Subject: Camera aircraft for our patrol crews

Hello,

We patrol pipelines and forest with crews of one or two, fly our own aircraft and pay for every repair. We want a small hand-launched, fixed-wing camera aircraft, about 100 a year. Aim for EUR 4,000 each without the ground station, with little money tied up in tooling.

One person carries, assembles and throws it, so please stay under 4.5 kg at take-off and 2.1 m of span. Nothing longer than 1.5 m fits in our vehicles. From vehicle to launch should take ten minutes. There is no runway: it lands on short grass, sinking at up to 1 m/s.

It carries 0.25 kg of camera and camera mount, and must see from the horizon to straight down. We need 40 minutes in the air at no less than 14 m/s, or it will not get home against the wind. It must stand a 4 g pull-up. We fly in dry weather, up to 35 °C.

Our chargers and bench supply are built for 14.8 V lithium packs, and the drive should be rated at 450 W. The aerials we stock have SMA threads (1/4-36).

Most damage happens on landing. Our crews must be able to change wings, propeller, control actuators and whatever rubs on the ground with hand tools and no glue. A wing from one aircraft must fit the next.

For safety, someone standing beside it must be able to make the motor dead from outside while the flight controls stay alive for checks.

Regards,
Fleet manager

The designer's answer:

## What the throw, the pull-up and the grass ask

I plan for 4.0 kg at take-off, half a kilogram under the limit. The wing has about 0.43 m², so with a lift coefficient of 1.3 it stalls at √(2 × 39.2 / (1.225 × 0.43 × 1.3)) = 10.7 m/s. That is fast for a throw, so thrust must help: 22 N against 39 N of weight.

- **Pull-up at 4 g:** each side lifts 4 × 39.2 / 2 = 78 N. A panel of about 0.93 kg (estimate) takes 36 N of that itself, which leaves 42 N, acting 390 mm from the root.
- **Tail:** 12 N down on each half with full elevator.
- **Landing:** ½ × 4.0 × 1² = 2 J.
- **Battery in a 20 g stop:** 0.78 × 20 × 9.81 = 153 N.

## Where the propeller, wing and tail can go

| Choice | Option | Result |
|---|---|---|
| Propeller, 305 mm | on the nose | in the camera's view; blades reach 99 mm below the skid |
| | behind the pod, round the boom | blades reach 77 mm below the skid |
| | **above the trailing edge** | lowest blade 100 mm above the skid's sole, about 13 mm over the pod |
| Wing | one piece, 1.5 m long | 0.345 m², stalls at 12 m/s |
| | **two panels, 1.9 m span** | 10.7 m/s; each panel under 1 m |
| Wing build | moulded composite | four half-moulds and hand lay-up |
| | **foam, thin skin, spruce spars** | routed and sawn, no moulds |
| Tailplane | at boom height | 75 mm up, in the grass |
| | **on top of the fin** | about 270 mm up |

The price of the high motor is a nose-down push under power. I estimate that a full-thrust launch takes 12° of the elevator's 20°.

The blades also turn behind the hand that throws. The autopilot must therefore keep the motor still until it has felt the throw and the propeller is past the hand; this setting isn't in the model yet. Before anyone throws it under power, throws with the motor's plug pulled must set this delay; launch tests must then show how much height it costs.

## Carrying 42 N across a wing that comes apart

A 16 × 13 mm carbon tube runs through the centre rib and 200 mm into each panel. Its bending moment is 42 × 0.403 = 16.9 N m, and its stress 16,900 × 8 / 1,815 = 75 MPa, which is low for carbon. The tube's end pushes on the panel with 42 × 390 / 200 = 82 N. Two plywood ribs pass this to the spars, and a web joins the spars inboard.

Outboard of the tube, two 10 × 3 mm spruce spars stand 27 mm apart. With the load spread evenly over the panel's 939 mm, which is on the safe side, the moment there is 42 × 739² / (2 × 939) = 12,200 N mm, and the stress 12,200 / 27 / 30 = 15 MPa.

The tube places the panel. A 4 mm pin in a slot sets only its incidence, and a screwed tab holds it along the span. With no two of them competing, panels can be interchangeable; each root cures on one master gauge.

The boom is an 18 × 16 mm carbon tube. The tail's 24 N acts 617 mm behind its socket: 14,800 × 9 / 1,936 = 69 MPa.

## Thrust and control forces

The motor gives 0.36 N m at 9,500 rpm, or 358 W, from 450 W. In still air 22 N needs at least 244 W from an ideal 305 mm disc, so the propeller must reach 68% of ideal. A bench run must confirm that. Two 5 × 11 × 5 bearings carry the shaft, and a milled mount takes the thrust to the rib.

For the surfaces I take 25 m/s (383 Pa) and a hinge-moment coefficient of 0.3. One 0.2 N m servo type serves all five axes.

| Axis | Needed, N m | Given at mid-travel, N m |
|---|---|---|
| Aileron, 440 × 49.5 mm | 0.12 | 0.31 |
| Elevator, 560 × 38 mm | 0.09 | 0.27 |
| Rudder, 177 × 42 mm | 0.04 | 0.27 |
| Camera tilt, 0.25 kg at 19 mm | 0.05; 0.19 at 4 g | 0.20 |

## Forty minutes from one pack

A four-cell 8 Ah pack holds 118 Wh. Using 80% of it over 40 minutes allows 142 W on average. The pack lies low behind the nose on a non-slip pad, under two straps. In a hard stop its flat front meets a foam pad over 42 × 36 mm: 153 / 1,512 = 0.10 MPa.

## Motor dead, controls alive

The power board splits the supply into separately fused rails. Motor and video run through a plug on the pod's right side; pulling it stops both. Servos and autopilot stay fed. Five stalled servos draw 5.5 A from an 8 A regulator.

Motor controller and radios are screwed to a 2 mm aluminium deck, and a scoop blows air over it. The air leaves at the pylon.

## What 100 a year pays for

| Pieces | Material | Process and what it asks |
|---|---|---|
| Pod shells | ABS, 1.2 mm | vacuum forming: split at the middle, 3° draft, openings routed |
| Centre rib, pylon, nose, fin, tailplane, frames, covers, skids, wing tips and their end ribs | PA12 | powder printing: no tooling, but hollow pieces need openings for the powder |
| Wing cores, skins | foam, PET 0.3 mm | routing; sheet bent hot |
| Spars; ailerons, rudder, elevator | spruce; cedar | sawing, routing |
| Bulkheads, tray, rails, inner wing ribs | plywood, 3 mm | laser, with slots that locate them |
| Deck | aluminium 5052 | laser |
| Motor mount | aluminium 6061 | milling in four set-ups |
| Window | PETG | vacuum forming over a polished plug |

Motor, propeller, servos, electronic modules, battery and carbon tubes are bought. The power board is made to our own layout.

## Building it and opening it again

The pod's frame is slotted together and glued in the open, then the shells close over it. The loaded deck slides in through the hatch. Every lead that leaves the deck ends in a plug, under the hatch or behind a screwed side cover. Tail leads run inside the boom. Wing leads meet at the root in floating sockets, which mate as the panel slides on.

Each wing and tail servo hangs on a screwed cover; the camera's sits on its bracket. The bolts of wing, motor mount and tail clamp aluminium sleeves, so creep in the nylon cannot loosen them. The belly skid is screwed on at its nose and rides on 5 mm of foam; the skid under the tail is screwed on. Adhesive between foam and pod would have to be renewed with every skid, so 3 mm of hook-and-loop tape holds the foam there. The pod's belly lies high enough for the foam to keep its 5 mm, and a spare skid comes with its foam and the tape's loop half already on it. The wing tips rub on the grass too. Glued on, they could not be changed in the field, so two screws hold each to a 4 mm printed end rib.

## Check against the brief

| Target | Verdict |
|---|---|
| Under 4.5 kg | 4.0 kg estimated; to be tested on the scales |
| Span under 2.1 m | met: 1.90 m |
| Longest piece 1.5 m | met: body with tail, 1.33 m |
| Ready in ten minutes | to be tested; one screw per panel |
| Hand launch | to be tested; a headwind will help. First the height lost before 10.7 m/s has to be worked out; if it is too much, the wing must grow toward 2.1 m |
| Landing at 1 m/s | to be tested; the foam takes an estimated 3 J against 2 J |
| 0.25 kg payload | tilt torque met: 0.19 N m at 4 g, all mass at the lens's front, against 0.20 rated; bracket to be tested. The cradle fits a 22 mm camera, and a larger one needs its own; which one the crews will fit is still to be asked |
| Horizon to straight down | met: 0 to 90° |
| 40 minutes | to be tested; needs 142 W or less |
| 14 m/s or more | to be tested; tailplane set for 16 m/s |
| 4 g | tubes and spars have low stress: the tail's download adds 12 N a side, so the spars reach 15 × 54 / 42 = 19 MPa, and spruce bears about 35 in compression; joints to be tested |
| 35 °C | to be tested at full power |
| 14.8 V, 450 W | met; bursts of 45 A (666 W) exceed the rating, so limit throttle on the bench |
| SMA aerials | met: both sockets are 1/4-36 |
| Repairs without glue | open: wings, wing tips, propeller, servos and both skids change with hand tools, but propeller, servo arms, tips, skids and tail bolts (for the elevator's servo) take fresh thread locker, which is a glue. Dry locking, like the patch on the wings' lock screws, must replace it; the hold of the belly skid's tape has to be tested in landings |
| Wings interchangeable | to be tested between aircraft |
| Motor dead from outside | met: the plug breaks the motor's supply, not the controls' |
| EUR 4,000 | not costed, nor is the tooling (forms for shells and window, root gauge); both have to be priced before release; served by printed pieces, mould-free wings, formed shells and one servo type |

Weak spots I accept: the cooling outlet means the pod is not rainproof, and the boom is glued, so a broken one is a workshop repair.

design.py (build123d, millimetres) builds the pieces and their assembly, and ends with product, the parts list, where each made piece names the folder of its shop programs. Its other words: bodies: what moves as one, the first standing still; joins: how the copies of a body hold; joints: a tree, each at 0 in the pose drawn; loops: pins that close a linkage; cables: drawn only; order: each copy with the way it comes from, and how far; show: about six seconds of the product at work; flexes: a piece that bends as the hinge; yearly: how many are made in a year; spec: the ratings, loads, sizes and flows of such a product; drives: what moves each axis; tools: tool points with their payload; balances: it walks, flies, swims or balances. Part 1 of 4:

FILE: design.py
"""Hand-launched camera aircraft: pod and boom, wing on a pylon, T-tail, pusher propeller.
x runs toward the left tip, y aft from the wing's leading edge, z up from the belly skid."""

import math
from bisect import bisect
from functools import cache
from itertools import accumulate

from build123d import *


# ---------------------------------------------------------------- fits and stock
GLUE = 0.1  # bond line
PLAY = 0.2  # room round printed and laser-cut pieces
FIT = 0.3  # over the size of what is glued into a printed or laser-cut hole
PLY = 3
M2_CLEAR, M3_CLEAR, M5_CLEAR = 2.4, 3.4, 5.5
M2_INSERT, M3_INSERT, M5_INSERT = 3, 4, 6  # holes for heat-set inserts
LEAD_IN = 0.5
REAMED = 0.05  # over the size of what is glued into a reamed hole
M3_HEAD, M5_HEAD = (5.5, 0.7), (8, 1)  # heads of the inserts on which limiters stand
M3_LIMITER, M5_LIMITER = (4.5, 3.2), (8, 5.3)  # metal sleeves that take a screw's preload past the nylon
M3_WASHER, M5_WASHER = (7, 3.2, 0.5), (10, 5.3, 1)  # ISO 7089

# ---------------------------------------------------------------- wing
CHORD, WING_Z, DIHEDRAL = 230, 182, 2
PANEL, RIB_WIDTH, END_RIB = 867, 26, 4
AEROFOIL = [(100, 14), (5, 116), (35, 26), (100, 18), (300, 20)]  # radius and turn, from the flat underside round the nose
LAND = 0.5  # straight between two arcs of the skin
BACK_SLOPE = sum(turn for _, turn in AEROFOIL) - 180
SKIN = 0.3
CORE_INSET = SKIN + GLUE
SPAR_Y, SPAR_WIDTH, SPAR_DEPTH, UPPER_SPAR_Z = 71, 10, 3, 27.4
JOINER_Y, JOINER_Z, JOINER_D, JOINER_BORE, JOINER_LENGTH = 88, 18.8, 16, 13, 426
SLEEVE_D, SLEEVE_LENGTH = 18, 205
SLEEVE_RIB_X, SLEEVE_RIB_SPAN, WEB_THICK = 194, (58, 101), 6  # two plies tie the sleeve's end to the spars, and a web joins these
WEB_HEIGHT = UPPER_SPAR_Z - CORE_INSET - SPAR_DEPTH
PIN_Y, PIN_Z, PIN_D, PIN_LENGTH, PIN_POINT = 25, 12, 4, 56, 6
PIN_SLOT = (5.4, 4.2)  # in the root rib, long along the chord: the pin sets only the incidence
TAB_Y, TAB_Z, TAB_WIDTH, TAB_THICK, TAB_IN, TAB_OUT, TAB_HOLE = 154, 6, 14, 3, 40, 11, 6
TAB_PLAY, TAB_FLARE = 0.8, 1  # all round the tab in the centre rib, and the lead-in of its slot
LOCK_D, LOCK_SHOULDER, LOCK_THREAD, LOCK_HEAD, LOCK_PLAY = 4, 10, 4, (6, 3), 0.3  # shoulder screw: it seats on the tab and stands in the rib as a peg
PLUG_Y, PLUG_Z, PLUG_WIDTH, PLUG_HEIGHT, PLUG_DEPTH = 112, 10, 16, 8, 8
SOCKET_DEPTH, COLLAR_WALL, COLLAR_THICK = 6, 3, 3  # sponge collars centre the wing's sockets, which mate unseen
SOCKET_FLANGE, SOCKET_FLOAT = (2, 1), 0.8  # width and thickness of the flange behind the keeper, and its play to each side
KEEPER, KEEPER_DEPTH, KEEPER_SCREW, KEEPER_EAR = (24, 16), (0.5, 1.9, 3.4), 14.5, 6.4  # its face, back and ears lie so deep in the rib
CHANNEL_Y, CHANNEL_WIDTH, CHANNEL_DEPTH = 106, 8, 10
PLUG_POCKET = (30, 22, 16)  # along the span, along the chord, deep
AILERON_Y, AILERON_START, AILERON_LENGTH = 182, 425, 440
AILERON_MID = AILERON_START + AILERON_LENGTH / 2
HINGE_SPAR, HINGE_SPAR_LENGTH = 3, PANEL - END_RIB - AILERON_START + 2  # closes the wing ahead of the aileron
TIP_SKID, TIP_SKID_X = (150, 220, 3.5, 15), 8  # front, back, half width, height: keeps a lowered aileron off the ground
PROBE_SPAN, PROBE_Z, PROBE_D, PROBE_TIP, PROBE_END, STATIC_Y = 300, -6, 4, -78, 42, -56  # under the left wing
PROBE_POD, PROBE_WALL, PROBE_SCREWS = (24, 108, 13, 15), 1.2, [(-7.8, 62), (7.8, 62)]
MANIFOLD, NIPPLE_D, NIPPLE_LENGTH, NIPPLE_PITCH, HOSE = (9, 4.5, 6), 2.2, 5, 5, (3, 2, 28)  # for silicone hose 2 x 3
SENSOR, SENSOR_HOLE_Y, SENSOR_HOLE, PROBE_RIB = (11, 14, 8), 98, 5, (1.5, 4)
HOSE_Y = PROBE_END + MANIFOLD[2]
SENSOR_Y = HOSE_Y + HOSE[2] + SENSOR[1] / 2
TIP = [(0, 0, 230, 0), (15, 6, 229, 0.5), (32, 30, 224, 5), (47, 66, 212, 13), (60, 108, 192, 25), (72, 148, 170, 38)]  # span, leading edge, trailing edge, rise
TIP_WALL, TIP_SCREWS, TIP_SCREW_Z, TIP_SEAT, TIP_WELL = 1, (78, 150), 12, 4, 6.5  # the screws go in along wells that open in the tip's underside
DOME_SPAN, DOME_Y, DOME_D, DOME_HEIGHT, DOME_HOLE, DOME_HOLE_Y = 578, 86, 50, 19, 8, 104
WHIP_SPAN, WHIP_Y, WHIP_LEAN, WHIP_LENGTH, WHIP_HOLE = 421, 37, 16, 112, 16
RIB_PROUD, RIB_FLOOR, RIB_BACK, RIB_ROUND = 7, -4, (231, 15), 3.5
RIB_WALL, WING_BOLTS, WING_BOLT_SEAT = 2, (48, 134), 19
LOCK_SEAT = TAB_Z + TAB_THICK + LOCK_SHOULDER
SADDLE, SADDLE_Z, SADDLE_FLARE = (13, 229, 26, 15), -6, 20  # the wing's seat: front, back, half width, half width at its tail
GROMMET_Y, GROMMET_Z, GROMMET_D, GROMMET_THICK, GROMMET_SQUEEZE = 172, 16, 17, 5, 0.4  # keeps the rain from the motor's sockets
BULLET_D, BULLET_PIN, BULLET_CIRCLE, BULLET_SOCKET, BULLET_PLUG = 5, 3.5, 3.7, 14, 9  # bullet connector 3.5
BULLET_TOP, BULLET_FLOOR, PHASE_D = GROMMET_Z + GROMMET_THICK + 2, 2.5, 3.5  # each socket is glued in a bore of the rib and stands on its floor

# ---------------------------------------------------------------- pod
POD = [(-268, 38, 15, 91), (-200, 43, 11, 101), (-130, 46, 10, 108), (-50, 46, 10, 108), (20, 43, 12, 105), (110, 32, 32, 99), (200, 18, 53, 90), (275, 10.6, 64.4, 85.6)]  # y, half width, belly, back
SEAM_Y, POD_END = POD[0][0], POD[-1][0]
FULLNESS, POD_DRAFT, POD_WALL = 2.5, 3, 1.2
RIM = 0.08  # half the bond line between the shells
NOSE_Y, NOSE_Z, NOSE_RUN, NOSE_WALL, WINDOW_WALL = -382, 53, 150, 2, 1.2
WINDOW_EDGE, WINDOW_SLOPE = (-379, 60), 35
NOSE_SCREW_Y, NOSE_SCREW_SEAT, SPIGOT, PLUG_IN = -277, 37.2, 15, 8
SEAM_RING = 3  # the dark band behind the nose
NOSE_WHIP, NOSE_WHIP_LEAN, NOSE_WHIP_LENGTH = (-297, 89), 26, 178
HATCH_Z, HATCH_KNEE, HATCH_END, HATCH_ROUND, HATCH_GAP = 75, -52, -8, 20, 0.3
RAIL_X, MAGNET_X, MAGNETS, HATCH_PEG = 29.5, 35, (-185, -75), 11
RAIL_TAB, RAIL_NOTCH, FINGER_Y, FINGER_X, FINGER_LENGTH = (27, 30), 34, -152, 39.5, 30
NAIL_NOTCH_Y = -230  # lifts the hatch
SKID_SPAN, SKID_WIDTH, SKID_THICK, CUSHION = (-255, 45), 26, 2, 5  # a wearing shoe on a foam cushion
SKID_TAPE, SKID_TAPE_WIDTH = 1.5, 25  # each half of the hook-and-loop tape between cushion and pod
SKID_DROP = CUSHION + 2 * SKID_TAPE  # from the pod to the shoe
SKID_RAMP, SKID_SCREW_X, SKID_SCREW_Y, SKID_SCREW_Z = 23, 6, -238, 11.5  # its solid nose
BELLY_HALF, BELLY_RIBS, BELLY_RIB, BELLY_PEG = 15, range(-223, 20, 40), 2, 3  # the frame that backs the skid
BELLY_PEGS, SKID_BOSS_TOP = (BELLY_RIBS[1], BELLY_RIBS[4]), SKID_SCREW_Z + 8
THROAT, THROAT_HALF, THROAT_ROUND = (33, 162), 8, 7  # opening under the pylon
WING_BULKHEADS, TONGUE_TOP = (45, 131), 130
KEEL_FRONT, KEEL_HALF, KEEL_SEAT, LAP = 30, 10, 5, 1.5  # the strip that laps the belly seam
SIDE_OPENING, SIDE_ROUND, SIDE_LEDGE, SIDE_LAP = ((54, 124), (52, 89)), 6, 2.5, 5  # y and z, in the right shell
SIDE_SCREW_IN, SIDE_SCREW_Z = 6, 59  # low down, under the fingers' way to the plugs
SCOOP, SCOOP_END, SCOOP_TURN = (0, 38, 12, 11), (110, 66), 8  # on the side cover: it blows on the motor controller and the deck
TRAY_Z, TRAY_TABS, TRAY_TONGUE, STRAPS, STRAP_WIDTH, STRAP_THICK = 25, (13, 19), 20, (-200, -125), 20, 1.2
BATTERY, BATTERY_PAD, LOOP_WIDTH, LOOP_RISE = (50, 165, 42), (40, 170, 2), 15, 20
STOP_Y, STOP_PAD, LEAD_WINDOW = SEAM_Y + PLUG_IN, (42, 40, 5), (26.7, 60.5, 9.4, 17)  # the pack's padded front wall, and the leads' ways beside it
BATTERY_Y = STOP_Y + STOP_PAD[2] + BATTERY[1] / 2
DECK_Z, DECK_HALF, DECK_FRONT, DECK_TONGUE, POST_X, POST_Y = 48, 27, -78, 20, 21, -71
DECK_THICK, MODULE_PITCH = 2, 20  # the aluminium deck is the heat sink of the modules, which are screwed to it on the 20 x 20 pattern
NOSE_SOCKET, COAX_SOCKETS, COAX_D, LEAD_NOTCH_Y = (-8, -68), ((10, -68), (-18, 104)), 5, 16  # on the deck
DECK_TOP = DECK_Z + DECK_THICK
BOARD, BOARD_Y, BOARD_HOLES, SPACER = (52, 68, 1.6), -25, (42, 58), 8
BOARD_CORNER, SOCKET_Y, ARMING_PINS = 3, -27, (-3, -6)  # from the board's middle
SOCKET_PITCH, SOCKET_PIN, WIRE_HOLE = 7.2, 4.5, 3  # XT60, and wire of 2.5 mm2
ARMING, ARMING_PITCH, ARMING_PIN, ARMING_REACH, ARMING_OPENING, ARMING_ROUND = (21, 10.4), 10.9, 3.8, 24.5, (23.5, 12.5), 3.2  # XT90, lying
BOARD_LEADS = {"motor plus": (10.5, 29), "motor minus": (3, 29), "thermistor": (-13, -27), "autopilot": (-8.5, 29), "video": (-21, 19.5), "servos": (19.5, -17)}
PILOT_Y, PILOT_PITCH, DAMPER_LIP = 54, 30.5, 1.2  # flight controller pattern 30.5 x 30.5
PILOT_BANK, LOOM_PLUG, LOOM_GRIP = (7, 22, 9), (16, 6), 8  # the autopilot's lead sockets, and the looms' plugs of 8 pins
LOOM_X, LOOM_Y, LOOM_Z, LOOM_PITCH = -11, 84, 73, 7.5  # three sockets, one above the other, face the side opening
STAND_WALL, STAND_LEG, STAND_SCREWS = 1.5, (-14, 4, 6), (-10.5, 0.5)
RADIOS, REGULATOR_Y, CONTROLLER_Y, PHASE_Y, PHASE_PITCH = (-38, -2), 21, 103, 112, 7
PYLON = [(83, 20, 216, 20), (135, 23, 206, 17), (WING_Z + SADDLE_Z, 15, 222, 15)]  # z, front, back, half width
PYLON_TOP, PYLON_TAIL, PYLON_WALL = PYLON[-1][0], 6, 1.2
CAP_Y, CAP_Z, CAP_RADIUS, CAP_RISE = 24, 120, 23, 32

# ---------------------------------------------------------------- camera
TILT_Y, TILT_Z, CRANK_ANGLE = -340, 51, 45
CAMERA, CAMERA_BACK, CRADLE_WALL, CRADLE_X = (22, 17, 22), 7, 2, 12.1
BRACKET_SCREW_X, BRACKET_SCREW_Z, CAMERA_SCREW_X, CAMERA_SCREW_Y = 10, 33, 6, -2
CRADLE_SPAN, CRADLE_BEND, CRADLE_EYE = (-8, 5), 2, 5
PIVOT_D, PIVOT_HOLE = 3, 3.03  # reamed in line; the pins are glued into the fork while they stand in it
CHEEK, CHEEK_X = 3, CRADLE_X + CRADLE_WALL / 2 + 1.5 * PLAY

# ---------------------------------------------------------------- motor
THRUST_Z, MOTOR_Y, MOTOR_D, MOTOR_LENGTH = 253, 191, 35, 51
MOTOR_HOLES = [(r * math.cos(math.radians(a)), r * math.sin(math.radians(a))) for r, a in ((9.5, 45), (12.5, 135), (9.5, 225), (12.5, 315))]  # 19 x 25 cross
MOUNT_LENGTH, MOUNT_FLANGE, MOUNT_COUNTERBORE, MOUNT_HOLE = 15, 4, 6, 10.5
STRUT_THICK, STRUT_HEEL, STRUT_TOE, STRUT_KNEE, STRUT_ROUND = 10, 225, 27, 50, 5.5
FOOT_SPAN, FOOT_HALF, FOOT_THICK, STRUT_BOLT_X, STRUT_BOLTS = (193, 231), 12, 4, 8.5, (199, 219)
PROP_D, PROP_PITCH, HUB_D, HUB_THICK = 305, 152, 24, 12
BLADE = [(5, 15, 9), (25, 19, 6.5), (45, 25, 4.5), (75, 27, 3.5), (105, 24, 2.8), (135, 17, 2), (PROP_D / 2, 7, 1)]  # radius, chord, thickness
WASHER_D, WASHER_THICK, WASHER_BORE = 22, 2, 6.2
NUT_D, NUT_LENGTH, NUT_ROUND, NUT_THREAD, NUT_DRILL, NUT_FLATS, NUT_FLAT_Z = 16, 20, 6, 11, 15, 13, 4

# ---------------------------------------------------------------- boom and tail
BOOM_Z, BOOM_D, BOOM_START, BOOM_LENGTH = 75, 18, 170, 600
BOOM_SOCKET, BOOM_KEY = (166, 255), 6  # the socket in the pod, and the V notch across each end of the boom
SOCKET_Y0, SOCKET_D, TAIL_CONE = 688, 22, (835, 876)
TAIL_SKID, TAIL_SKID_Z, TAIL_SKID_HEIGHT, TAIL_SKID_SCREWS = (806, 858, 5, 3), BOOM_Z - 11.5, 7, (826, 848)  # a wearing shoe under the cone
TAIL_Z, TAIL_HINGE = 273, 897
TAIL_INCIDENCE, HINGE_RISE = 4, 3  # leading edge down: it trims at 16 m/s with the elevator centred
FIN_ROOT, FIN_TOP_Y, FIN_HALF, FIN_WALL = (697, 79), 801, (8, 7), 0.8
RUDDER_FOOT, RAKE, RUDDER_TOP, RUDDER_HORN = (836, 93), 23, 256, 16
FIN_WEBS = ((-93, 120), (-35.5, 155))  # ahead of the rudder's hinge line, and their ends along it
FIN_PAD = 8.5  # face of the rudder servo's cover
TAILPLANE = [(0, 107), (70, 104), (140, 92), (200, 73), (250, 45), (280, 16)]  # span, chord ahead of the hinge
TAIL_HALF, TAIL_THICK, TAIL_WALL = TAILPLANE[-1][0], 15, 0.8
TAIL_SCREWS, TAIL_SEAT, TAIL_PLUG = (-86, -35), 16, (2, -75.5)  # from the hinge line
TAIL_PLUG_WINDOW, TAIL_SCREW_DEPTH = (7, 11), 9.5
TAIL_PLATE, TAIL_PLATE_Y, TAIL_WINDOW = (60, 60), -60.5, (56, 44)
TAIL_FRAME, TAIL_BOSS_D, TAIL_BOSS_TOP, PLATE_SCREW_X = 6, 8, 14, 24
TAIL_SPAR, TAIL_SPAR_Y, TAIL_SPAR_Z, TAIL_WEB_END, TAIL_FRAME_BACK = (6, 4, 320), -25, 4.5, 240, -19.5
ELEVATOR_HORN_X, ELEVATOR_TAPER, ELEVATOR_TIP = 4, 170, 14
FAIRING = (-97, -22, 13, 28)  # front, back, half width, height

# ---------------------------------------------------------------- control surfaces and linkages
GAP, TAPE_WIDTH, TAPE_THICK = 1, 18, 0.15
ELEVATOR = dict(chord=38, edge=1.2, wedge=8.7, bevel=25)
RUDDER = dict(chord=42, edge=1.2, wedge=9.2, bevel=33)
HORN_THICK, HORN_FOOT, AILERON_HORN_FLOOR = 2, (11, 25), 4
SERVO, SERVO_BACK, LUGS, LUG_X, LUG_THICK = (24, 23, 8), 6, (-20.5, 9.5), -8, 1.2
ARM, ARM_X, ROD_LENGTH, ROD_D, ROD_BEND, ROD_LEG, ROD_HOLE = 16, 4.5, 55, 1.5, 3, 8, 1.55
ROD_X = ARM_X + HORN_THICK / 2 + ROD_BEND
COVER, COVER_AT, COVER_THICK, COVER_LEDGE = (60, 52), (-6, -7), 1.2, 3
COVER_EDGE, COVER_BOSS, FRAME_TOP, FRAME_WALL = 4, 6.4, 8, 1.6
SERVO_JACK, SERVO_PIN, SERVO_ENTRY = (4, 10.5, 18), (2.7, 7.9, 14), 8  # JR servo connector, 3 pins at 2.54: shrouded socket, plug, and how far it goes in
LEAD_SOCKET = (-32, -19.5)  # the socket's mouth, from the servo's output
SERVO_DEPTH = COVER_THICK + SERVO[2] / 2
TAIL_HORN = SERVO_DEPTH + ARM
HOOD = (-27, 17, 9.3, 17)  # front, back, half width, height
SMA_D, SMA_PITCH, SMA_HOLE, SMA_PANEL = 6.35, 0.706, 6.5, 2  # SMA, 1/4-36

LEFT, RIGHT = 1, -1
BOTTOM = (Align.CENTER, Align.CENTER, Align.MIN)
TOP = (Align.CENTER, Align.CENTER, Align.MAX)


# ================================================================ shapes that several pieces share
def sin(a):
    return math.sin(math.radians(a))


def cos(a):
    return math.cos(math.radians(a))


def tan(a):
    return math.tan(math.radians(a))


def polar(r, a):
    return Vector(r * cos(a), r * sin(a))


def block(x, y, z):
    """A box between limits."""
    low = Vector(min(x), min(y), min(z))
    return Solid.make_box(*(Vector(max(x), max(y), max(z)) - low), Plane(low))


def bar(start, way, d, length):
    return Solid.make_cylinder(d / 2, length, Plane(start, z_dir=way))


def mouth(start, way, d):
    """The lead-in of a bore that runs from start along way."""
    return Solid.make_cone(d / 2 + 2 * LEAD_IN, d / 2 - LEAD_IN, 3 * LEAD_IN, Plane(Vector(start) - Vector(way) * LEAD_IN, z_dir=way))


def across(points, x0, x1):
    """An outline of (y, z) points, drawn out along x."""
    return Solid.extrude(Face(Wire.make_polygon([(x0, y, z) for y, z in points])), (x1 - x0, 0, 0))


def handed(part, side):
    return part if side == LEFT else mirror(part, Plane.YZ)


def blend(rows, at):
    """The rows' values at a place between them, on curves that never overshoot."""
    rates = [[(v - u) / (b[0] - a[0]) for u, v in zip(a, b)] for a, b in zip(rows, rows[1:])]
    slopes = [rates[0], *([2 * p * q / (p + q) if p * q > 0 else 0 for p, q in zip(a, b)] for a, b in zip(rates, rates[1:])), rates[-1]]
    k = min(max(bisect([r[0] for r in rows], at) - 1, 0), len(rows) - 2)
    h = rows[k + 1][0] - rows[k][0]
    t = (at - rows[k][0]) / h
    return [(1 + 2 * t) * (1 - t) ** 2 * a + t * (1 - t) ** 2 * h * p + t * t * (3 - 2 * t) * b + t * t * (t - 1) * h * q
            for a, b, p, q in zip(rows[k], rows[k + 1], slopes[k], slopes[k + 1])][1:]


def pod_section(y, half, z0, z1, fullness=FULLNESS, rim=None):
    """The pod's outline at y, with draft to each side of the seam. With rim: only its left half, from x = rim."""
    mid, high, edges = (z0 + z1) / 2, (z1 - z0) / 2, []
    for side in (LEFT, RIGHT):
        x0 = rim or 0
        wide = side * half - x0
        lean = tan(POD_DRAFT) * abs(wide)
        turns = [k * math.pi / 400 for k in range(401)]
        rise = [abs(math.sin(t)) ** (2 / fullness) if 0 < k < 400 else 0 for k, t in enumerate(turns)]
        fine = [Vector(x0 + wide * r, y, mid + (high - lean * r) * math.copysign(abs(math.cos(t)) ** (2 / fullness), math.cos(t))) for t, r in zip(turns, rise)]
        run = [0, *accumulate((b - a).length for a, b in zip(fine, fine[1:]))]
        spots = [(bisect(run, s := run[-1] * k / 12) - 1, s) for k in range(1, 12)]
        points = [fine[0], *(fine[i] + (fine[i + 1] - fine[i]) * ((s - run[i]) / (run[i + 1] - run[i])) for i, s in spots), fine[-1]]
        ways = [Vector(way * wide, 0, -lean).normalized() * (run[-1] / 12) for way in (1, -1)]
        edges.append(Edge.make_spline(points, ways, parameters=list(range(13)), scale=False))
    return Wire(edges if rim is None else [edges[0], Edge.make_line((rim, y, z0), (rim, y, z1))])


def pod_outline(y, wall=0.0, rim=None):
    half, z0, z1 = blend(POD, y)
    rounding = min(max((y - WING_BULKHEADS[1]) / (POD_END - WING_BULKHEADS[1]), 0), 1)
    return pod_section(y, half - wall, z0 + wall, z1 - wall, FULLNESS + (2 - FULLNESS) * rounding, rim)


@cache
def pod_body(wall=0.0, rim=None):
    """The pod less a wall, which runs on a little past both ends."""
    past = 0.5 * bool(wall)
    body = Solid.make_loft([pod_outline(SEAM_Y + (POD_END - SEAM_Y) * k / 27, wall, rim) for k in range(-2, 29)])
    return (body & block((-60, 60), (SEAM_Y - past, POD_END + past), (-10, 120))).solid()


def pod_width(y, z, wall):
    """Half the pod's inside width at a height."""
    half, z0, z1 = blend(POD, y)
    low, high = 0, 1
    for _ in range(30):
        r = (low + high) / 2
        inside = ((z1 - z0) / 2 - wall - tan(POD_DRAFT) * (half - wall) * r) * (1 - r ** FULLNESS) ** (1 / FULLNESS) > abs(z - (z0 + z1) / 2)
        low, high = (r, high) if inside else (low, r)
    return (half - wall) * low


@cache
def nose_body(wall=0.0, past=0.0):
    """The nose's ogive from its tip to the seam, less a wall."""
    _, half, z0, z1 = POD[0]
    ogive = lambda y, w: (1 - (1 - (y - NOSE_Y - w) / (NOSE_RUN - w)) ** 2.2) ** (1 / 2.2)
    sections, tip = [], NOSE_Y + wall
    for k in range(1, 17):
        y = tip + (SEAM_Y + past - tip) * (k / 16) ** 2
        f = ogive(y, wall) / ogive(SEAM_Y, wall)
        high = ((z1 - z0) / 2 - wall) * f
        sections.append(pod_section(y, (half - wall) * f, NOSE_Z - high, NOSE_Z + high))
    return Solid.make_loft(sections)


def aerofoil_arcs():
    """Centre, radius, starting direction and turn of each arc, with the leading edge at y = 0."""
    point, heading, arcs = Vector(0, 0), 180, []
    for radius, turn in AEROFOIL:
        centre = point + polar(radius, heading - 90)
        arcs.append((centre, radius, heading + 90, turn))
        heading -= turn
        point = centre + polar(radius, heading + 90) + polar(LAND, heading)
    shift = Vector(arcs[1][1] - arcs[1][0].X, 0)
    return [(centre + shift, *rest) for centre, *rest in arcs]


def wing_top(y, inset=0.0):
    """The height of the wing's upper face."""
    for centre, radius, start, turn in aerofoil_arcs()[2:]:
        end = centre + polar(radius - inset, start - turn)
        if y <= end.X:
            return centre.Y + math.sqrt((radius - inset) ** 2 - (y - centre.X) ** 2)
    return end.Y - (y - end.X) * tan(BACK_SLOPE)


def aerofoil(inset=0.0, back=CHORD):
    """The wing's section in the xy plane, inside a wall."""
    edges, last = [], Vector(back, inset)
    for centre, radius, start, turn in aerofoil_arcs():
        points = [centre + polar(radius - inset, start - turn * k / 2) for k in range(3)]
        edges += [Edge.make_line(last, points[0]), Edge.make_three_point_arc(*points)]
        last = points[2]
    edge = Vector(back, wing_top(back, inset))
    return Face(Wire([*edges, Edge.make_line(last, edge), Edge.make_line(edge, (back, inset))]))


def wing_prism(inset, x0, x1, back=CHORD):
    return Solid.extrude(Plane.YZ.offset(x0) * aerofoil(inset, back), (x1 - x0, 0, 0))


def streamline(z, front, back, half, tail):
    """A level, symmetric section with a round nose and a blunt tail."""
    shares = [(k / 6) ** 2 for k in range(7)]
    width = lambda u: (half - 0.3 * tail) * (2.969 * u ** 0.5 - 1.26 * u - 3.516 * u ** 2 + 2.843 * u ** 3 - 1.036 * u ** 4) + tail * u
    flanks = [Edge.make_spline([Vector(side * width(u), front + (back - front) * u, z) for u in shares],
                               [(side * 0.495 * (half - 0.3 * tail), 0, 0), (side * (tail - 2.42 * (half - 0.3 * tail)) / 3, (back - front) / 3, 0)], parameters=list(range(7)), scale=False)
              for side in (LEFT, RIGHT)]
    return Wire([*flanks, Edge.make_line((tail, back, z), (-tail, back, z))])


@cache
def pylon_body(wall=0.0, past=0.0):
    return Solid.make_loft([streamline(z + past * (k - 1), front + wall, back - wall, half - wall, PYLON_TAIL - wall) for k, (z, front, back, half) in enumerate(PYLON)])


def blister(front, back, half, height, wall=0.0):
    """Half a teardrop on z = 0, cut off square at its back."""
    sections = []
    for k in range(1, 12):
        u = (k / 11) ** 1.7
        f = math.sqrt(1 - (1 - u / 0.55) ** 2) if u < 0.55 else 1 - 0.5 * (u - 0.55) ** 2
        y = front + wall + (back - front - wall + bool(wall)) * u
        a, b = (half - wall) * f, (height - wall) * f
        points = [Vector(a * math.copysign(abs(cos(t)) ** 0.8, cos(t)), y, b * abs(sin(t)) ** 0.8) for t in (0, 15, 40, 65, 90, 115, 140, 165, 180)]
        points = [Vector(a, y, -3 - wall), *points, Vector(-a, y, -3 - wall)]
        sections.append(Wire([Edge.make_spline(points, parameters=[-1.5, *range(9), 9.5]), Edge.make_line(points[-1], points[0])]))
    return Solid.make_loft(sections)


def wedge_depth(surface, y):
    return surface["edge"] + (surface["chord"] - y) * tan(surface["wedge"])


def wedge(surface):
    """A control surface's section: y aft of the hinge line, the taped face on z = 0."""
    depth = wedge_depth(surface, GAP / 2) / (1 + tan(surface["bevel"]) * tan(surface["wedge"]))
    return [(GAP / 2, 0), (surface["chord"], 0), (surface["chord"], -surface["edge"]), (GAP / 2 + depth * tan(surface["bevel"]), -depth)]


AILERON = dict(chord=(CHORD - AILERON_Y) / cos(BACK_SLOPE), edge=wing_top(CHORD) / cos(BACK_SLOPE), wedge=BACK_SLOPE, bevel=30)
AILERON_HORN = wing_top(AILERON_Y) + ARM - SERVO_DEPTH

# ================================================================ where the main frames lie
PANELS = {side: Pos(side * RIB_WIDTH / 2, 0, WING_Z) * Rot(0, -side * DIHEDRAL, 0) for side in (LEFT, RIGHT)}
RIB = Pos(0, 0, WING_Z)
JOINER_AT = (PANELS[LEFT] * Pos(0, JOINER_Y, JOINER_Z)).position
PIN_AT = (PANELS[LEFT] * Pos(0, PIN_Y, PIN_Z)).position
PLUGS = {side: Plane((PANELS[side] * Pos(0, PLUG_Y, PLUG_Z)).position, x_dir=(0, 1, 0), z_dir=(side, 0, 0)).location for side in (LEFT, RIGHT)}
WHIP_SEAT = Pos(WHIP_SPAN, WHIP_Y, wing_top(WHIP_Y)) * Rot(WHIP_LEAN, 0, 0)
WHIP_MOUNT = Pos(-WHIP_SPAN, WHIP_Y, wing_top(WHIP_Y)) * Rot(WHIP_LEAN, 0, 0)
NOSE_SEAT = Pos(0, *NOSE_WHIP) * Rot(NOSE_WHIP_LEAN, 0, 0)
WINDOW_PLANE = Plane((0, *WINDOW_EDGE), x_dir=(1, 0, 0), z_dir=(0, -sin(WINDOW_SLOPE), -cos(WINDOW_SLOPE)))
MOTOR = Pos(0, MOTOR_Y, THRUST_Z) * Rot(-90, 0, 0)
TAIL = Pos(0, TAIL_HINGE, TAIL_Z + HINGE_RISE) * Rot(TAIL_INCIDENCE, 0, 0)
TILT = Pos(0, TILT_Y, TILT_Z)
CRANK_EYE = polar(ARM, 90 - CRANK_ANGLE)
BOARD_AT = Pos(0, BOARD_Y, DECK_TOP + SPACER)
AILERON_SERVO = (AILERON_MID - ARM_X, AILERON_Y - ROD_LENGTH, SERVO_DEPTH)
ELEVATOR_SERVO = (ELEVATOR_HORN_X - ARM_X, -ROD_LENGTH, SERVO_DEPTH)
CAMERA_SERVO = (CRADLE_X - ARM_X, TILT_Y + ROD_LENGTH, TILT_Z)
RUDDER_HALF = wedge_depth(RUDDER, 0) / 2
RUDDER_LENGTH = (RUDDER_TOP - RUDDER_FOOT[1]) / cos(RAKE)
RAKED = Plane((0, *RUDDER_FOOT), x_dir=(0, sin(RAKE), cos(RAKE)), z_dir=(-1, 0, 0)).location  # x up the rudder's hinge, y aft
HINGES = {  # x along the hinge, y aft, z out of the taped face
    "left aileron": PANELS[LEFT] * Pos(AILERON_MID, AILERON_Y, wing_top(AILERON_Y)) * Rot(-BACK_SLOPE, 0, 0),
    "right aileron": PANELS[RIGHT] * Pos(-AILERON_MID, AILERON_Y, wing_top(AILERON_Y)) * Rot(-BACK_SLOPE, 0, 0),
    "elevator": TAIL * Rot(0, 180, 0),
    "rudder": RAKED * Pos(0, 0, RUDDER_HALF) * Rot(-RUDDER["wedge"] / 2, 0, 0),
}
rudder_eye = (RAKED.inverse() * HINGES["rudder"] * Pos(RUDDER_HORN, 0, -TAIL_HORN)).position
rudder_drop = rudder_eye.Z + FIN_PAD - SERVO_DEPTH + ARM
RUDDER_COVER = RAKED * Pos(RUDDER_HORN + ARM_X, rudder_eye.Y - math.sqrt(ROD_LENGTH ** 2 - rudder_drop ** 2), SERVO_DEPTH - FIN_PAD)
COVERS = {side: PANELS[side] * Pos(side * AILERON_SERVO[0], *AILERON_SERVO[1:]) for side in (LEFT, RIGHT)}
FLIP = Rot(0, 180, 0)


class Linkage:
    """A servo with its arm and pushrod. case: the servo's place, output along x; arm: the arm's angle from the case's z; eye: the rod's far end; screwed: the side of the lug screws."""

    def __init__(self, case, arm, eye, screwed):
        self.case, self.arm, self.eye = case, case * Rot(arm, 0, 0), eye
        self.axis = Plane(case).x_dir
        self.tip = (self.arm * Pos(ARM_X, 0, ARM)).position
        self.rod = Plane(self.tip + self.axis * (ROD_X - ARM_X), x_dir=self.axis, z_dir=self.axis.cross(eye - self.tip)).location
        self.keepers = [self.rod * Pos(ARM_X - ROD_X - HORN_THICK / 2 - PLAY, y, 0) * Rot(0, -90, 0) for y in (0, ROD_LENGTH)]
        self.arm_screw = case * Pos(ARM_X + HORN_THICK / 2, 0, 0) * Rot(0, 90, 0)
        self.lug_screws = [case * Pos(LUG_X, y, screwed * LUG_THICK / 2) * Rot(0, 90 - 90 * screwed, 0) for y in LUGS]


aileron_eye = Pos(0, AILERON_HORN * sin(BACK_SLOPE), -AILERON_HORN * cos(BACK_SLOPE))
LINKS = {
    "left aileron": Linkage(COVERS[LEFT], 180, (HINGES["left aileron"] * aileron_eye).position, 1),
    "right aileron": Linkage(COVERS[RIGHT] * FLIP, 0, (HINGES["right aileron"] * aileron_eye).position, -1),
    "elevator": Linkage(TAIL * Pos(ELEVATOR_SERVO), 0, (TAIL * Pos(ELEVATOR_HORN_X, 0, TAIL_HORN)).position, 1),
    "rudder": Linkage(RUDDER_COVER * FLIP, 0, (RAKED * Pos(rudder_eye)).position, -1),
    "camera tilt": Linkage(Pos(CAMERA_SERVO), -CRANK_ANGLE, (TILT * Rot(-CRANK_ANGLE, 0, 0) * Pos(CRADLE_X, 0, ARM)).position, 1),
}
COVER_SCREWS = [(i * (COVER[0] / 2 - COVER_EDGE), j * (COVER[1] / 2 - COVER_EDGE)) for j in (-1, 1) for i in (-1, 1)]  # from the cover's middle
PLATE_SCREWS = [(side * PLATE_SCREW_X, y) for y in TAIL_SCREWS for side in (RIGHT, LEFT)]
BULLETS = [polar(BULLET_CIRCLE, a) for a in (150, 270, 30)]
BOARD_POSTS = [(i * BOARD_HOLES[0] / 2, j * BOARD_HOLES[1] / 2) for j in (-1, 1) for i in (1, -1)]
PILOT_POSTS = [(i * PILOT_PITCH / 2, j * PILOT_PITCH / 2) for j in (-1, 1) for i in (1, -1)]
DECK_POSTS = [(x, BOARD_Y + y) for x, y in BOARD_POSTS] + [(x, PILOT_Y + y) for x, y in PILOT_POSTS]
STRUT_POSTS = [(side * STRUT_BOLT_X, y) for y in STRUT_BOLTS for side in (LEFT, RIGHT)]
HATCH_SEAT, TRAY_TOP, BOARD_TOP = HATCH_Z - PLAY, TRAY_Z + PLY, DECK_TOP + SPACER + BOARD[2]
ARMING_AT = Plane((ARMING_PINS[0] - ARMING_REACH, BOARD_Y + ARMING_PINS[1], BOARD_TOP + ARMING[1] / 2), x_dir=(0, 1, 0), z_dir=(-1, 0, 0)).location
SIDE_Z = sum(SIDE_OPENING[1]) / 2
SIDE_SEATS = [Plane((0.5 - blend(POD, y)[0], y, SIDE_SCREW_Z), z_dir=(-1, 0, 0)).location for y in (SIDE_OPENING[0][0] + SIDE_SCREW_IN, SIDE_OPENING[0][1] - SIDE_SCREW_IN)]
LOOM_SOCKETS = [Plane((LOOM_X, LOOM_Y, LOOM_Z + k * LOOM_PITCH), x_dir=(0, 1, 0), z_dir=(-1, 0, 0)).location for k in (1, 0, -1)]  # left wing, right wing, tail
STAND_FRONT = LOOM_Y - (LOOM_PLUG[0] + FIT) / 2 - STAND_WALL
STAND_POSTS = [(x, STAND_FRONT + STAND_LEG[2] / 2) for x in STAND_SCREWS]
MODULE_POSTS = [(i * MODULE_PITCH / 2, j * MODULE_PITCH / 2) for j in (-1, 1) for i in (1, -1)]
RADIO_POSTS, CONTROLLER_POSTS = ([(x, middle + y) for middle in middles for x, y in MODULE_POSTS] for middles in (RADIOS, [CONTROLLER_Y]))


# ================================================================ wing
def core_pockets(side):
    """What is routed into a core's underside: middle, length, width, floor and corner radius."""
    x, y = AILERON_SERVO[0] + COVER_AT[0], AILERON_SERVO[1] + COVER_AT[1]
    pockets = {
        "spar slot": (PANEL / 2, SPAR_Y, PANEL + 20, SPAR_WIDTH + 2 * GLUE, CORE_INSET + SPAR_DEPTH + GLUE, 3),
        "cable channel": (x / 2, CHANNEL_Y, x, CHANNEL_WIDTH, CHANNEL_DEPTH, 3),
        "plug pocket": (PLUG_POCKET[0] / 2 - 3, PLUG_Y, PLUG_POCKET[0] + 6, PLUG_POCKET[1], PLUG_POCKET[2], 3),
        "tab pocket": (TAB_IN / 2, TAB_Y, TAB_IN + 8, TAB_WIDTH + 2 * GLUE, TAB_Z + TAB_THICK + GLUE, 3),
        "cover rebate": (x, y, COVER[0] + 2 * PLAY, COVER[1] + 2 * PLAY, FRAME_TOP + GLUE, 3 + PLAY),
        "servo pocket": (x, y, COVER[0] - 2 * COVER_LEDGE, COVER[1] - 2 * COVER_LEDGE, CHANNEL_DEPTH, 3),
        "socket pocket": (AILERON_SERVO[0] + LEAD_SOCKET[0] - SERVO_JACK[2] / 2 - 3, AILERON_SERVO[1] + LEAD_SOCKET[1], SERVO_JACK[2] + 6, SERVO_JACK[1] + FIT, SERVO_DEPTH + SERVO_JACK[0] / 2 + GLUE, 3),
    }
    if side == RIGHT:
        pockets["aerial channel"] = (WHIP_SPAN, (WHIP_Y + CHANNEL_Y) / 2 + 2, CHANNEL_WIDTH, CHANNEL_Y - WHIP_Y + 2, CHANNEL_DEPTH, 3)
    else:
        pockets["sensor channel"] = (PROBE_SPAN, (SENSOR_HOLE_Y + CHANNEL_Y) / 2 - 1, CHANNEL_WIDTH, CHANNEL_Y - SENSOR_HOLE_Y + 6, CHANNEL_DEPTH, 3)
    return pockets


def core_slots():
    """What is routed right through a core: middle, length, width and corner radius."""
    front, back = SLEEVE_RIB_SPAN
    return {
        "web slot": (SLEEVE_RIB_X / 2 - 1, SPAR_Y, SLEEVE_RIB_X + 10, WEB_THICK + 2 * GLUE, 3),
        "sleeve rib slot": (SLEEVE_RIB_X + PLY, (front + back) / 2, 2 * PLY + 2 * GLUE, back - front + 6, 3),
    }


def core_bores(side):
    """What is drilled in a core: start, direction, diameter and depth."""
    level = Vector(cos(DIHEDRAL), 0, -sin(DIHEDRAL))
    bores = [(Vector(0, JOINER_Y, JOINER_Z) + level * PLY, level, SLEEVE_D + 2 * GLUE, SLEEVE_LENGTH - 2), (Vector(PLY, PIN_Y, PIN_Z), level, PIN_D + 1, 14)]
    bores += [(Vector(PANEL - END_RIB, y, TIP_SCREW_Z), Vector(-1, 0, 0), M3_INSERT, 3) for y in TIP_SCREWS]  # room for the screws' ends
    if side == LEFT:
        return bores + [(Vector(DOME_SPAN, DOME_HOLE_Y, wing_top(DOME_HOLE_Y)), Vector(0, 0, -1), DOME_HOLE, 26)]
    return bores + [(WHIP_SEAT.position, -Plane(WHIP_SEAT).z_dir, WHIP_HOLE + 2 * GLUE, 20)]


def drilled(start, way, d, depth):
    """A drilled hole with its point."""
    return bar(start - way * 2, way, d, depth + 2).fuse(Solid.make_cone(d / 2, 0, d / 2 / tan(59), Plane(start + way * depth, z_dir=way)))


def aileron_bay():
    return block((AILERON_START - 2 * GAP, PANEL + 1), (AILERON_Y - GAP / 2, CHORD + 1), (-1, 40))


def wing_core(side):
    with BuildPart() as core:
        with BuildSketch(Plane.YZ.offset(PLY)):
            add(aerofoil(CORE_INSET))
        extrude(amount=PANEL - PLY - END_RIB)
        with BuildSketch(Plane.XY.offset(-1)) as bay:
            with Locations((AILERON_START - 2 * GAP - 3, AILERON_Y - GAP / 2 - HINGE_SPAR - GLUE)):
                Rectangle(PANEL, CHORD, align=Align.MIN)
            fillet(bay.vertices(), 3)
        extrude(amount=40, mode=Mode.SUBTRACT)
        add(block((0, PANEL + 1), (SPAR_Y - SPAR_WIDTH / 2 - GLUE, SPAR_Y + SPAR_WIDTH / 2 + GLUE), (UPPER_SPAR_Z - GLUE, 40)), mode=Mode.SUBTRACT)
        for x, y, length, width, floor, radius in core_pockets(side).values():
            with BuildSketch(Plane.XY.offset(floor)):
                with Locations((x, y)):
                    RectangleRounded(length, width, radius)
            extrude(amount=-floor, mode=Mode.SUBTRACT)
        for x, y, length, width, radius in core_slots().values():
            with BuildSketch():
                with Locations((x, y)):
                    RectangleRounded(length, width, radius)
            extrude(amount=40, mode=Mode.SUBTRACT)
        add([drilled(*bore) for bore in core_bores(side)], mode=Mode.SUBTRACT)
    return handed(core.part, side)


def make_left_core():
    return wing_core(LEFT)


def make_right_core():
    return wing_core(RIGHT)


def wing_skin(side):
    with BuildPart() as skin:
        with BuildSketch(Plane.YZ.offset(PLY)):
            add(aerofoil())
            add(aerofoil(SKIN, CHORD + 1), mode=Mode.SUBTRACT)
        extrude(amount=PANEL - PLY - END_RIB)
        add(aileron_bay(), mode=Mode.SUBTRACT)
        x, y, length, width, _, radius = core_pockets(side)["cover rebate"]
        with BuildSketch():
            with Locations((x, y)):
                RectangleRounded(length, width, radius)
            if side == LEFT:
                with Locations((PROBE_SPAN, SENSOR_HOLE_Y)):
                    Circle(SENSOR_HOLE / 2)
        extrude(amount=1, both=True, mode=Mode.SUBTRACT)
        start, way, d, _ = core_bores(side)[-1]
        add(bar(start - way * 4, way, d + SKIN, 8), mode=Mode.SUBTRACT)
    return handed(skin.part, side)


def make_left_skin():
    return wing_skin(LEFT)


def make_right_skin():
    return wing_skin(RIGHT)


def make_wing_spar():
    with BuildPart() as spar:
        Box(PANEL, SPAR_WIDTH, SPAR_DEPTH, align=BOTTOM)
    return spar.part


def make_shear_web():
    with BuildPart() as web:
        Box(SLEEVE_RIB_X - PLY, WEB_THICK, WEB_HEIGHT, align=BOTTOM)
    return web.part


def hinge_spar_section():
    front, back = AILERON_Y - GAP / 2 - HINGE_SPAR, AILERON_Y - GAP / 2
    return [(front, CORE_INSET), (back, CORE_INSET), (back, wing_top(back, CORE_INSET)), (front, wing_top(front, CORE_INSET))]


def make_hinge_spar():
    with BuildPart() as spar:
        with BuildSketch(Plane.YZ):
            Polygon(*hinge_spar_section(), align=None)
        extrude(amount=HINGE_SPAR_LENGTH / 2, both=True)
    return spar.part


def spar_joint(span):
    """What a rib gives up to the two spars and the sleeve at a place along the span."""
    with BuildSketch() as joint:
        with Locations((SPAR_Y, CORE_INSET + SPAR_DEPTH + GLUE - 5), (SPAR_Y, UPPER_SPAR_Z - GLUE + 5)):
            Rectangle(SPAR_WIDTH + PLAY, 10)
        with Locations((JOINER_Y, JOINER_Z - span * tan(DIHEDRAL))):
            Circle((SLEEVE_D + FIT) / 2)
    return joint.sketch


def make_sleeve_rib():
    front, back = SLEEVE_RIB_SPAN
    with BuildPart() as rib:
        with BuildSketch():
            add(aerofoil(CORE_INSET))
            with Locations((front, 0)):
                Rectangle(back - front, 40, align=Align.MIN, mode=Mode.INTERSECT)
            add(spar_joint(SLEEVE_RIB_X + PLY), mode=Mode.SUBTRACT)
        extrude(amount=PLY)
    return rib.part


def make_root_rib():
    with BuildPart() as rib:
        with BuildSketch():
            add(aerofoil())
            add(spar_joint(PLY / 2), mode=Mode.SUBTRACT)
            with Locations((PLUG_Y, PLUG_Z)):
                Rectangle(PLUG_WIDTH + PLAY, PLUG_HEIGHT + 1.5 * PLAY, mode=Mode.SUBTRACT)
            with Locations((TAB_Y, TAB_Z + TAB_THICK / 2)):
                Rectangle(TAB_WIDTH + PLAY, TAB_THICK + PLAY, mode=Mode.SUBTRACT)
            with Locations((PIN_Y, PIN_Z)):
                SlotOverall(*PIN_SLOT, mode=Mode.SUBTRACT)
        extrude(amount=PLY)
    return rib.part


def make_end_rib():
    """It closes a panel and takes the screws of its tip."""
    with BuildPart() as rib:
        with BuildSketch():
            add(aerofoil(back=AILERON_Y - GAP / 2))
            with Locations((SPAR_Y, CORE_INSET + SPAR_DEPTH + GLUE - 5), (SPAR_Y, UPPER_SPAR_Z - GLUE + 5)):
                Rectangle(SPAR_WIDTH + PLAY, 10, mode=Mode.SUBTRACT)
            with Locations(*[(y, TIP_SCREW_Z) for y in TIP_SCREWS]):
                Circle(M3_INSERT / 2, mode=Mode.SUBTRACT)
            with Locations((40, 14), (sum(TIP_SCREWS) / 2, 14)):  # saves weight
                SlotOverall(46, 14, mode=Mode.SUBTRACT)
        extrude(amount=END_RIB)
    return rib.part


def make_lock_tab():
    with BuildPart() as tab:
        with BuildSketch() as outline:
            with Locations((-TAB_OUT, 0)):
                Rectangle(TAB_OUT + TAB_IN, TAB_WIDTH, align=(Align.MIN, Align.CENTER))
            fillet(outline.vertices(), 3)
        extrude(amount=TAB_THICK)
        with Locations((-TAB_HOLE, 0, TAB_THICK)):
            Hole(1.5)
    return tab.part


def tip_section(span, wall=0.0):
    """The wing's section, shrunk and raised to a station of the tip."""
    (front, back, rise), (_, _, inboard) = blend(TIP, span + wall), blend(TIP, span - wall)
    arcs, climb = aerofoil_arcs(), rise - inboard
    high = (back - front) / CHORD - (2 * wall + climb / 2) / (arcs[4][0].Y + arcs[4][1])
    front, back = front + 1.5 * wall, back - 10 * wall - 5 * climb
    place = lambda p: Vector(span, front + p.X * (back - front) / CHORD, rise + wall + p.Y * high)
    on = lambda k, share: place(arcs[k][0] + polar(arcs[k][1], arcs[k][2] - arcs[k][3] * share))
    heel, edge = place(Vector(CHORD, 0)), place(Vector(CHORD, wing_top(CHORD)))
    chin = Edge.make_spline([on(0, 0), on(0, 0.5), on(1, 0), on(1, 0.3), on(1, 0.65)], parameters=[0, 12, 24.5, 27.5, 31])
    brow = Edge.make_spline([on(1, 0.65), on(1, 0.82), on(1, 1), on(2, 0.5), on(3, 0), on(3, 0.5), on(4, 0), on(4, 0.3)], parameters=[0, 1.7, 3.5, 12, 20, 36, 52, 83])
    spine = Edge.make_spline([on(4, 0.3), on(4, 0.65), on(4, 1), (on(4, 1) + edge) / 2, edge], parameters=[0, 37, 73, 115, 157])
    return Wire([Edge.make_line(heel, on(0, 0)), chin, brow, spine, Edge.make_line(edge, heel)])


@cache
def make_left_tip():
    with BuildPart() as room:
        add(Solid.make_loft([tip_section(1.2 + 6 * k, TIP_WALL) for k in range(10)]))
        add([bar((0, y, TIP_SCREW_Z), (1, 0, 0), TIP_WELL + 2.5, 80) for y in TIP_SCREWS], mode=Mode.SUBTRACT)
    with BuildPart() as tip:
        add(Solid.make_loft([tip_section(TIP[-1][0] * k / 12) for k in range(13)]))
        add(Pos(TIP_SKID_X, 0, 0) * FLIP * blister(*TIP_SKID) & block((0, 20), (0, CHORD), (-20, 0.7)))
        add(room.part, mode=Mode.SUBTRACT)
        for y in TIP_SCREWS:
            add([bar((-1, y, TIP_SCREW_Z), (1, 0, 0), M3_CLEAR, TIP_SEAT + 2), bar((TIP_SEAT, y, TIP_SCREW_Z), (1, 0, 0), TIP_WELL, 80)], mode=Mode.SUBTRACT)
        with BuildSketch(Plane.YZ):  # lets the powder out
            with Locations((sum(TIP_SCREWS) / 2, 15)):
                SlotOverall(50, 14)
        extrude(amount=2, both=True, mode=Mode.SUBTRACT)
    return tip.part


def make_right_tip():
    return mirror(make_left_tip(), Plane.YZ)


def horn_slot(x, floor):
    return Solid.extrude(Pos(x, sum(HORN_FOOT) / 2, floor) * Rot(0, 0, 90) * slot_face(HORN_FOOT[1] - HORN_FOOT[0] + HORN_THICK + 2 * GLUE, HORN_THICK + 2 * GLUE), (0, 0, -20))


def slot_face(length, width):
    with BuildSketch() as slot:
        SlotOverall(length, width)
    return slot.face()


def make_aileron():
    with BuildPart() as aileron:
        with BuildSketch(Plane.YZ):
            Polygon(*wedge(AILERON), align=None)
        extrude(amount=AILERON_LENGTH / 2, both=True)
        add(horn_slot(0, -AILERON_HORN_FLOOR), mode=Mode.SUBTRACT)
    return aileron.part


def horn(eye, floor, surface):
    """Drawn flat: x aft of the hinge line, y out of the taped face."""
    front, back = HORN_FOOT
    with BuildPart() as part:
        with BuildSketch():
            with BuildLine():
                top = CenterArc(eye, 3.5, 150, 160)
                Polyline(top @ 1, (back, -wedge_depth(surface, back) - 1), (back, -floor), (front, -floor), (front, -wedge_depth(surface, front) - 1), top @ 0)
            make_face()
        extrude(amount=HORN_THICK)
        with Locations((*eye, HORN_THICK)):
            Hole(ROD_HOLE / 2)
    return part.part


def make_aileron_horn():
    return horn((aileron_eye.position.Y, aileron_eye.position.Z), AILERON_HORN_FLOOR, AILERON)


def make_tail_horn():
    return horn((0, -TAIL_HORN), 0, RUDDER)


def lug_posts(x, y, z):
    """Posts and insert holes under the lugs of a servo whose output is at x, y, z."""
    posts = [bar((x + LUG_X, y + lug, z - LUG_THICK / 2), (0, 0, -1), 5.6, SERVO[2] / 2) for lug in LUGS]
    return posts, [bar((x + LUG_X, y + lug, z), (0, 0, -1), M2_INSERT, 4.1) for lug in LUGS]

def servo_cover(side):
    posts, holes = lug_posts(0, 0, 0)
    with BuildPart() as cover:
        with BuildSketch(Plane.XY.offset(-SERVO_DEPTH)):
            with Locations(COVER_AT):
                RectangleRounded(*COVER, 3)
                with Locations(*COVER_SCREWS):
                    Circle(M2_CLEAR / 2, mode=Mode.SUBTRACT)
            with Locations((ARM_X, 0)):
                RectangleRounded(HORN_THICK + 2, 21, 1, mode=Mode.SUBTRACT)
        extrude(amount=COVER_THICK)
        add(posts)
        add(holes, mode=Mode.SUBTRACT)
    return handed(cover.part, side)


def make_left_servo_cover():
    return servo_cover(LEFT)


def make_right_servo_cover():
    return servo_cover(RIGHT)


def make_servo_frame():
    sill = SERVO_DEPTH - SERVO_JACK[0] / 2 - GLUE
    with BuildPart() as frame:
        with BuildSketch(Plane.XY.offset(COVER_THICK)):
            RectangleRounded(*COVER, 3)
            RectangleRounded(COVER[0] - 2 * FRAME_WALL, COVER[1] - 2 * FRAME_WALL, 3, mode=Mode.SUBTRACT)
            with Locations(*COVER_SCREWS):
                Circle(COVER_BOSS / 2)
                Circle(M2_INSERT / 2, mode=Mode.SUBTRACT)
        extrude(amount=FRAME_TOP - COVER_THICK)
        with BuildSketch(Plane.XY.offset(COVER_THICK)):  # a sill at either end, on which the lead's socket lies
            with GridLocations(COVER[0] - COVER_EDGE, 0, 2, 1):
                Rectangle(COVER_EDGE, COVER[1] - 2 * COVER_EDGE - COVER_BOSS + 2)
        extrude(amount=sill - COVER_THICK)
        with Locations((0, LEAD_SOCKET[1] - COVER_AT[1], sill)):
            Box(COVER[0], SERVO_JACK[1] + FIT, FRAME_TOP, align=BOTTOM, mode=Mode.SUBTRACT)
    return frame.part


def make_arm_hood():
    with BuildPart() as hood:
        add(blister(*HOOD))
        add(blister(*HOOD, 1), mode=Mode.SUBTRACT)
        split(bisect_by=Plane.XY)
    return hood.part


def make_pushrod():
    with BuildPart() as rod:
        with BuildLine() as path:
            FilletPolyline((-ROD_LEG, 0), (0, 0), (0, ROD_LENGTH), (-ROD_LEG, ROD_LENGTH), radius=ROD_BEND)
        with BuildSketch(Plane.YZ.offset(-ROD_LEG)):
            Circle(ROD_D / 2)
        sweep(path=path.wire())
    return rod.part


def make_dome():
    r = DOME_D / 2
    with BuildPart() as dome:
        with BuildSketch(Plane.XZ) as profile:
            Polygon((0, -6), (r + 0.5, -6), (r - 1.5, DOME_HEIGHT), (0, DOME_HEIGHT), align=None)
            fillet(profile.vertices().group_by(Axis.Y)[-1].sort_by(Axis.X)[-1], 12)
        revolve(axis=Axis.Z)
        with BuildSketch(Plane.XZ) as room:
            Polygon((0, -7), (r - 1.5, -7), (r - 3, DOME_HEIGHT - 1.5), (0, DOME_HEIGHT - 1.5), align=None)
            fillet(room.vertices().group_by(Axis.Y)[-1].sort_by(Axis.X)[-1], 10)
        revolve(axis=Axis.Z, mode=Mode.SUBTRACT)
        add(Pos(0, -DOME_Y, -wing_top(DOME_Y)) * wing_prism(-GLUE, -DOME_D, DOME_D), mode=Mode.SUBTRACT)
    return dome.part


def make_probe_seat():
    """Glued under the wing. Its nose holds the airspeed probe, and sensor and hoses lie open on its plate."""
    front, back, half, height = PROBE_POD
    with BuildPart() as seat:
        add(FLIP * blister(*PROBE_POD) & block((-half, half), (0, PROBE_END), (-height, 5)))
        add(FLIP * blister(*PROBE_POD, PROBE_WALL + FIT) & block((-half, half), (PROBE_END - 1, back - PROBE_WALL - FIT), (-GLUE - PROBE_WALL, 1)))
        add(bar((0, front - 2, PROBE_Z), (0, 1, 0), PROBE_D + 3, PROBE_END - front))
        add([bar((x, y, PROBE_Z), (0, 0, 1), 5.6, -PROBE_Z) for x, y in PROBE_SCREWS])
        for side in (LEFT, RIGHT):  # two ribs stiffen the plate and hold the sensor between them
            x = SENSOR[0] / 2 + PLAY
            add(block((side * x, side * (x + PROBE_RIB[0])), (PROBE_END - 1, SENSOR_Y + SENSOR[1] / 2), (-PROBE_RIB[1], 0)))
        add([bar((x, y, PROBE_Z), (0, 0, 1), M2_INSERT, 4.2) for x, y in PROBE_SCREWS], mode=Mode.SUBTRACT)
        add([bar((0, front - 3, PROBE_Z), (0, 1, 0), PROBE_D + FIT, PROBE_END - front + 4), mouth((0, PROBE_END, PROBE_Z), (0, -1, 0), PROBE_D + FIT)], mode=Mode.SUBTRACT)
        add([bar((0, SENSOR_HOLE_Y, 1), (0, 0, -1), SENSOR_HOLE, 4), wing_prism(-GLUE, -2 * half, 2 * half)], mode=Mode.SUBTRACT)
    return seat.part


def make_probe_pod():
    """The screwed cover of the airspeed sensor and its hoses."""
    _, back, half, height = PROBE_POD
    with BuildPart() as room:
        add(FLIP * blister(*PROBE_POD, PROBE_WALL) & block((-half, half), (PROBE_END, back - PROBE_WALL), (-height, 5)))
        add([bar((x, y, PROBE_Z), (0, 0, -1), 6.6, height) for x, y in PROBE_SCREWS], mode=Mode.SUBTRACT)
    with BuildPart() as pod:
        add(FLIP * blister(*PROBE_POD) & block((-2 * half, 2 * half), (PROBE_END + PLAY, back + 1), (-2 * height, -GLUE)))
        add(room.part, mode=Mode.SUBTRACT)
        for x, y in PROBE_SCREWS:
            add([bar((x, y, PROBE_Z + 1), (0, 0, -1), M2_CLEAR, 3), bar((x, y, PROBE_Z - PROBE_WALL), (0, 0, -1), 4.4, height)], mode=Mode.SUBTRACT)
    return pod.part


def socket_seat():
    """Under z = 0: the room of a wing socket, its collar and its keeper, and the leads' way through the ledge that backs the socket."""
    _, back, ears = KEEPER_DEPTH
    with BuildPart() as seat:
        with BuildSketch(Plane.XY.offset(1)):
            RectangleRounded(PLUG_WIDTH + 2 * COLLAR_WALL + GLUE, PLUG_HEIGHT + 2 * COLLAR_WALL + GLUE, 1)
        extrude(amount=-1 - SOCKET_DEPTH)
        with BuildSketch(Plane.XY.offset(1)):
            RectangleRounded(KEEPER[0] + 2 * PLAY, KEEPER[1] + 2 * PLAY, 2)
        extrude(amount=-1 - back - GLUE)
        with BuildSketch(Plane.XY.offset(1)):
            SlotCenterToCenter(2 * KEEPER_SCREW, KEEPER_EAR + 2 * PLAY)
        extrude(amount=-1 - ears)
        with Locations((KEEPER_SCREW, 0, -ears), (-KEEPER_SCREW, 0, -ears)):
            Cylinder(M2_INSERT / 2, 3.5, align=TOP)
        Box(PLUG_WIDTH - 3, PLUG_HEIGHT - 3, SOCKET_DEPTH + 2.5, align=TOP)
    return seat.part


def make_wing_collar():
    with BuildPart() as collar:
        with BuildSketch():
            RectangleRounded(PLUG_WIDTH + 2 * COLLAR_WALL, PLUG_HEIGHT + 2 * COLLAR_WALL, 1)
            Rectangle(PLUG_WIDTH, PLUG_HEIGHT, mode=Mode.SUBTRACT)
        extrude(amount=COLLAR_THICK)
    return collar.part


def make_socket_keeper():
    """It catches the wing socket's flange when a panel is pulled off, and lets the socket float."""
    face, back, ears = KEEPER_DEPTH
    screws = [(side * KEEPER_SCREW, 0) for side in (LEFT, RIGHT)]
    with BuildPart() as keeper:
        with BuildSketch(Plane.XY.offset(-back)):
            RectangleRounded(*KEEPER, 2)
            SlotCenterToCenter(2 * KEEPER_SCREW, KEEPER_EAR)
            Rectangle(PLUG_WIDTH + 2 * SOCKET_FLOAT, PLUG_HEIGHT + 2 * SOCKET_FLOAT, mode=Mode.SUBTRACT)
        extrude(amount=back - face, dir=(0, 0, 1))
        add([bar((x, y, -back), (0, 0, -1), KEEPER_EAR - PLAY, ears - back) for x, y in screws])
        for x, y in screws:
            add([bar((x, y, -ears), (0, 0, 1), M2_CLEAR, ears), bar((x, y, COVER_THICK - ears), (0, 0, 1), 4.4, ears)], mode=Mode.SUBTRACT)
    return keeper.part


def aerial_seat():
    """The room of an SMA socket under a panel whose face is z = 0; its hexagon is keyed."""
    with BuildPart() as seat:
        with BuildSketch(Plane.XY.offset(-SMA_PANEL)):
            RegularPolygon(4 + PLAY, 6, major_radius=False)
        extrude(amount=-2)
        add([bar((0, 0, 1), (0, 0, -1), SMA_HOLE, 4), bar((0, 0, -SMA_PANEL - 2), (0, 0, -1), 11, 13)])
    return seat.part


def make_aerial_mount():
    with BuildPart() as mount:
        with Locations((0, 0, -4)):
            Cone(12.5, 9, 8, align=BOTTOM)
        add(WHIP_SEAT.inverse() * wing_prism(-GLUE, WHIP_SPAN - 20, WHIP_SPAN + 20), mode=Mode.SUBTRACT)
        with Locations((0, 0, 3)):
            Cylinder(WHIP_HOLE / 2, 15, align=TOP)
        chamfer(mount.edges().group_by(Axis.Z)[0], LEAD_IN)
        add(Pos(0, 0, 4) * aerial_seat(), mode=Mode.SUBTRACT)
    return mount.part
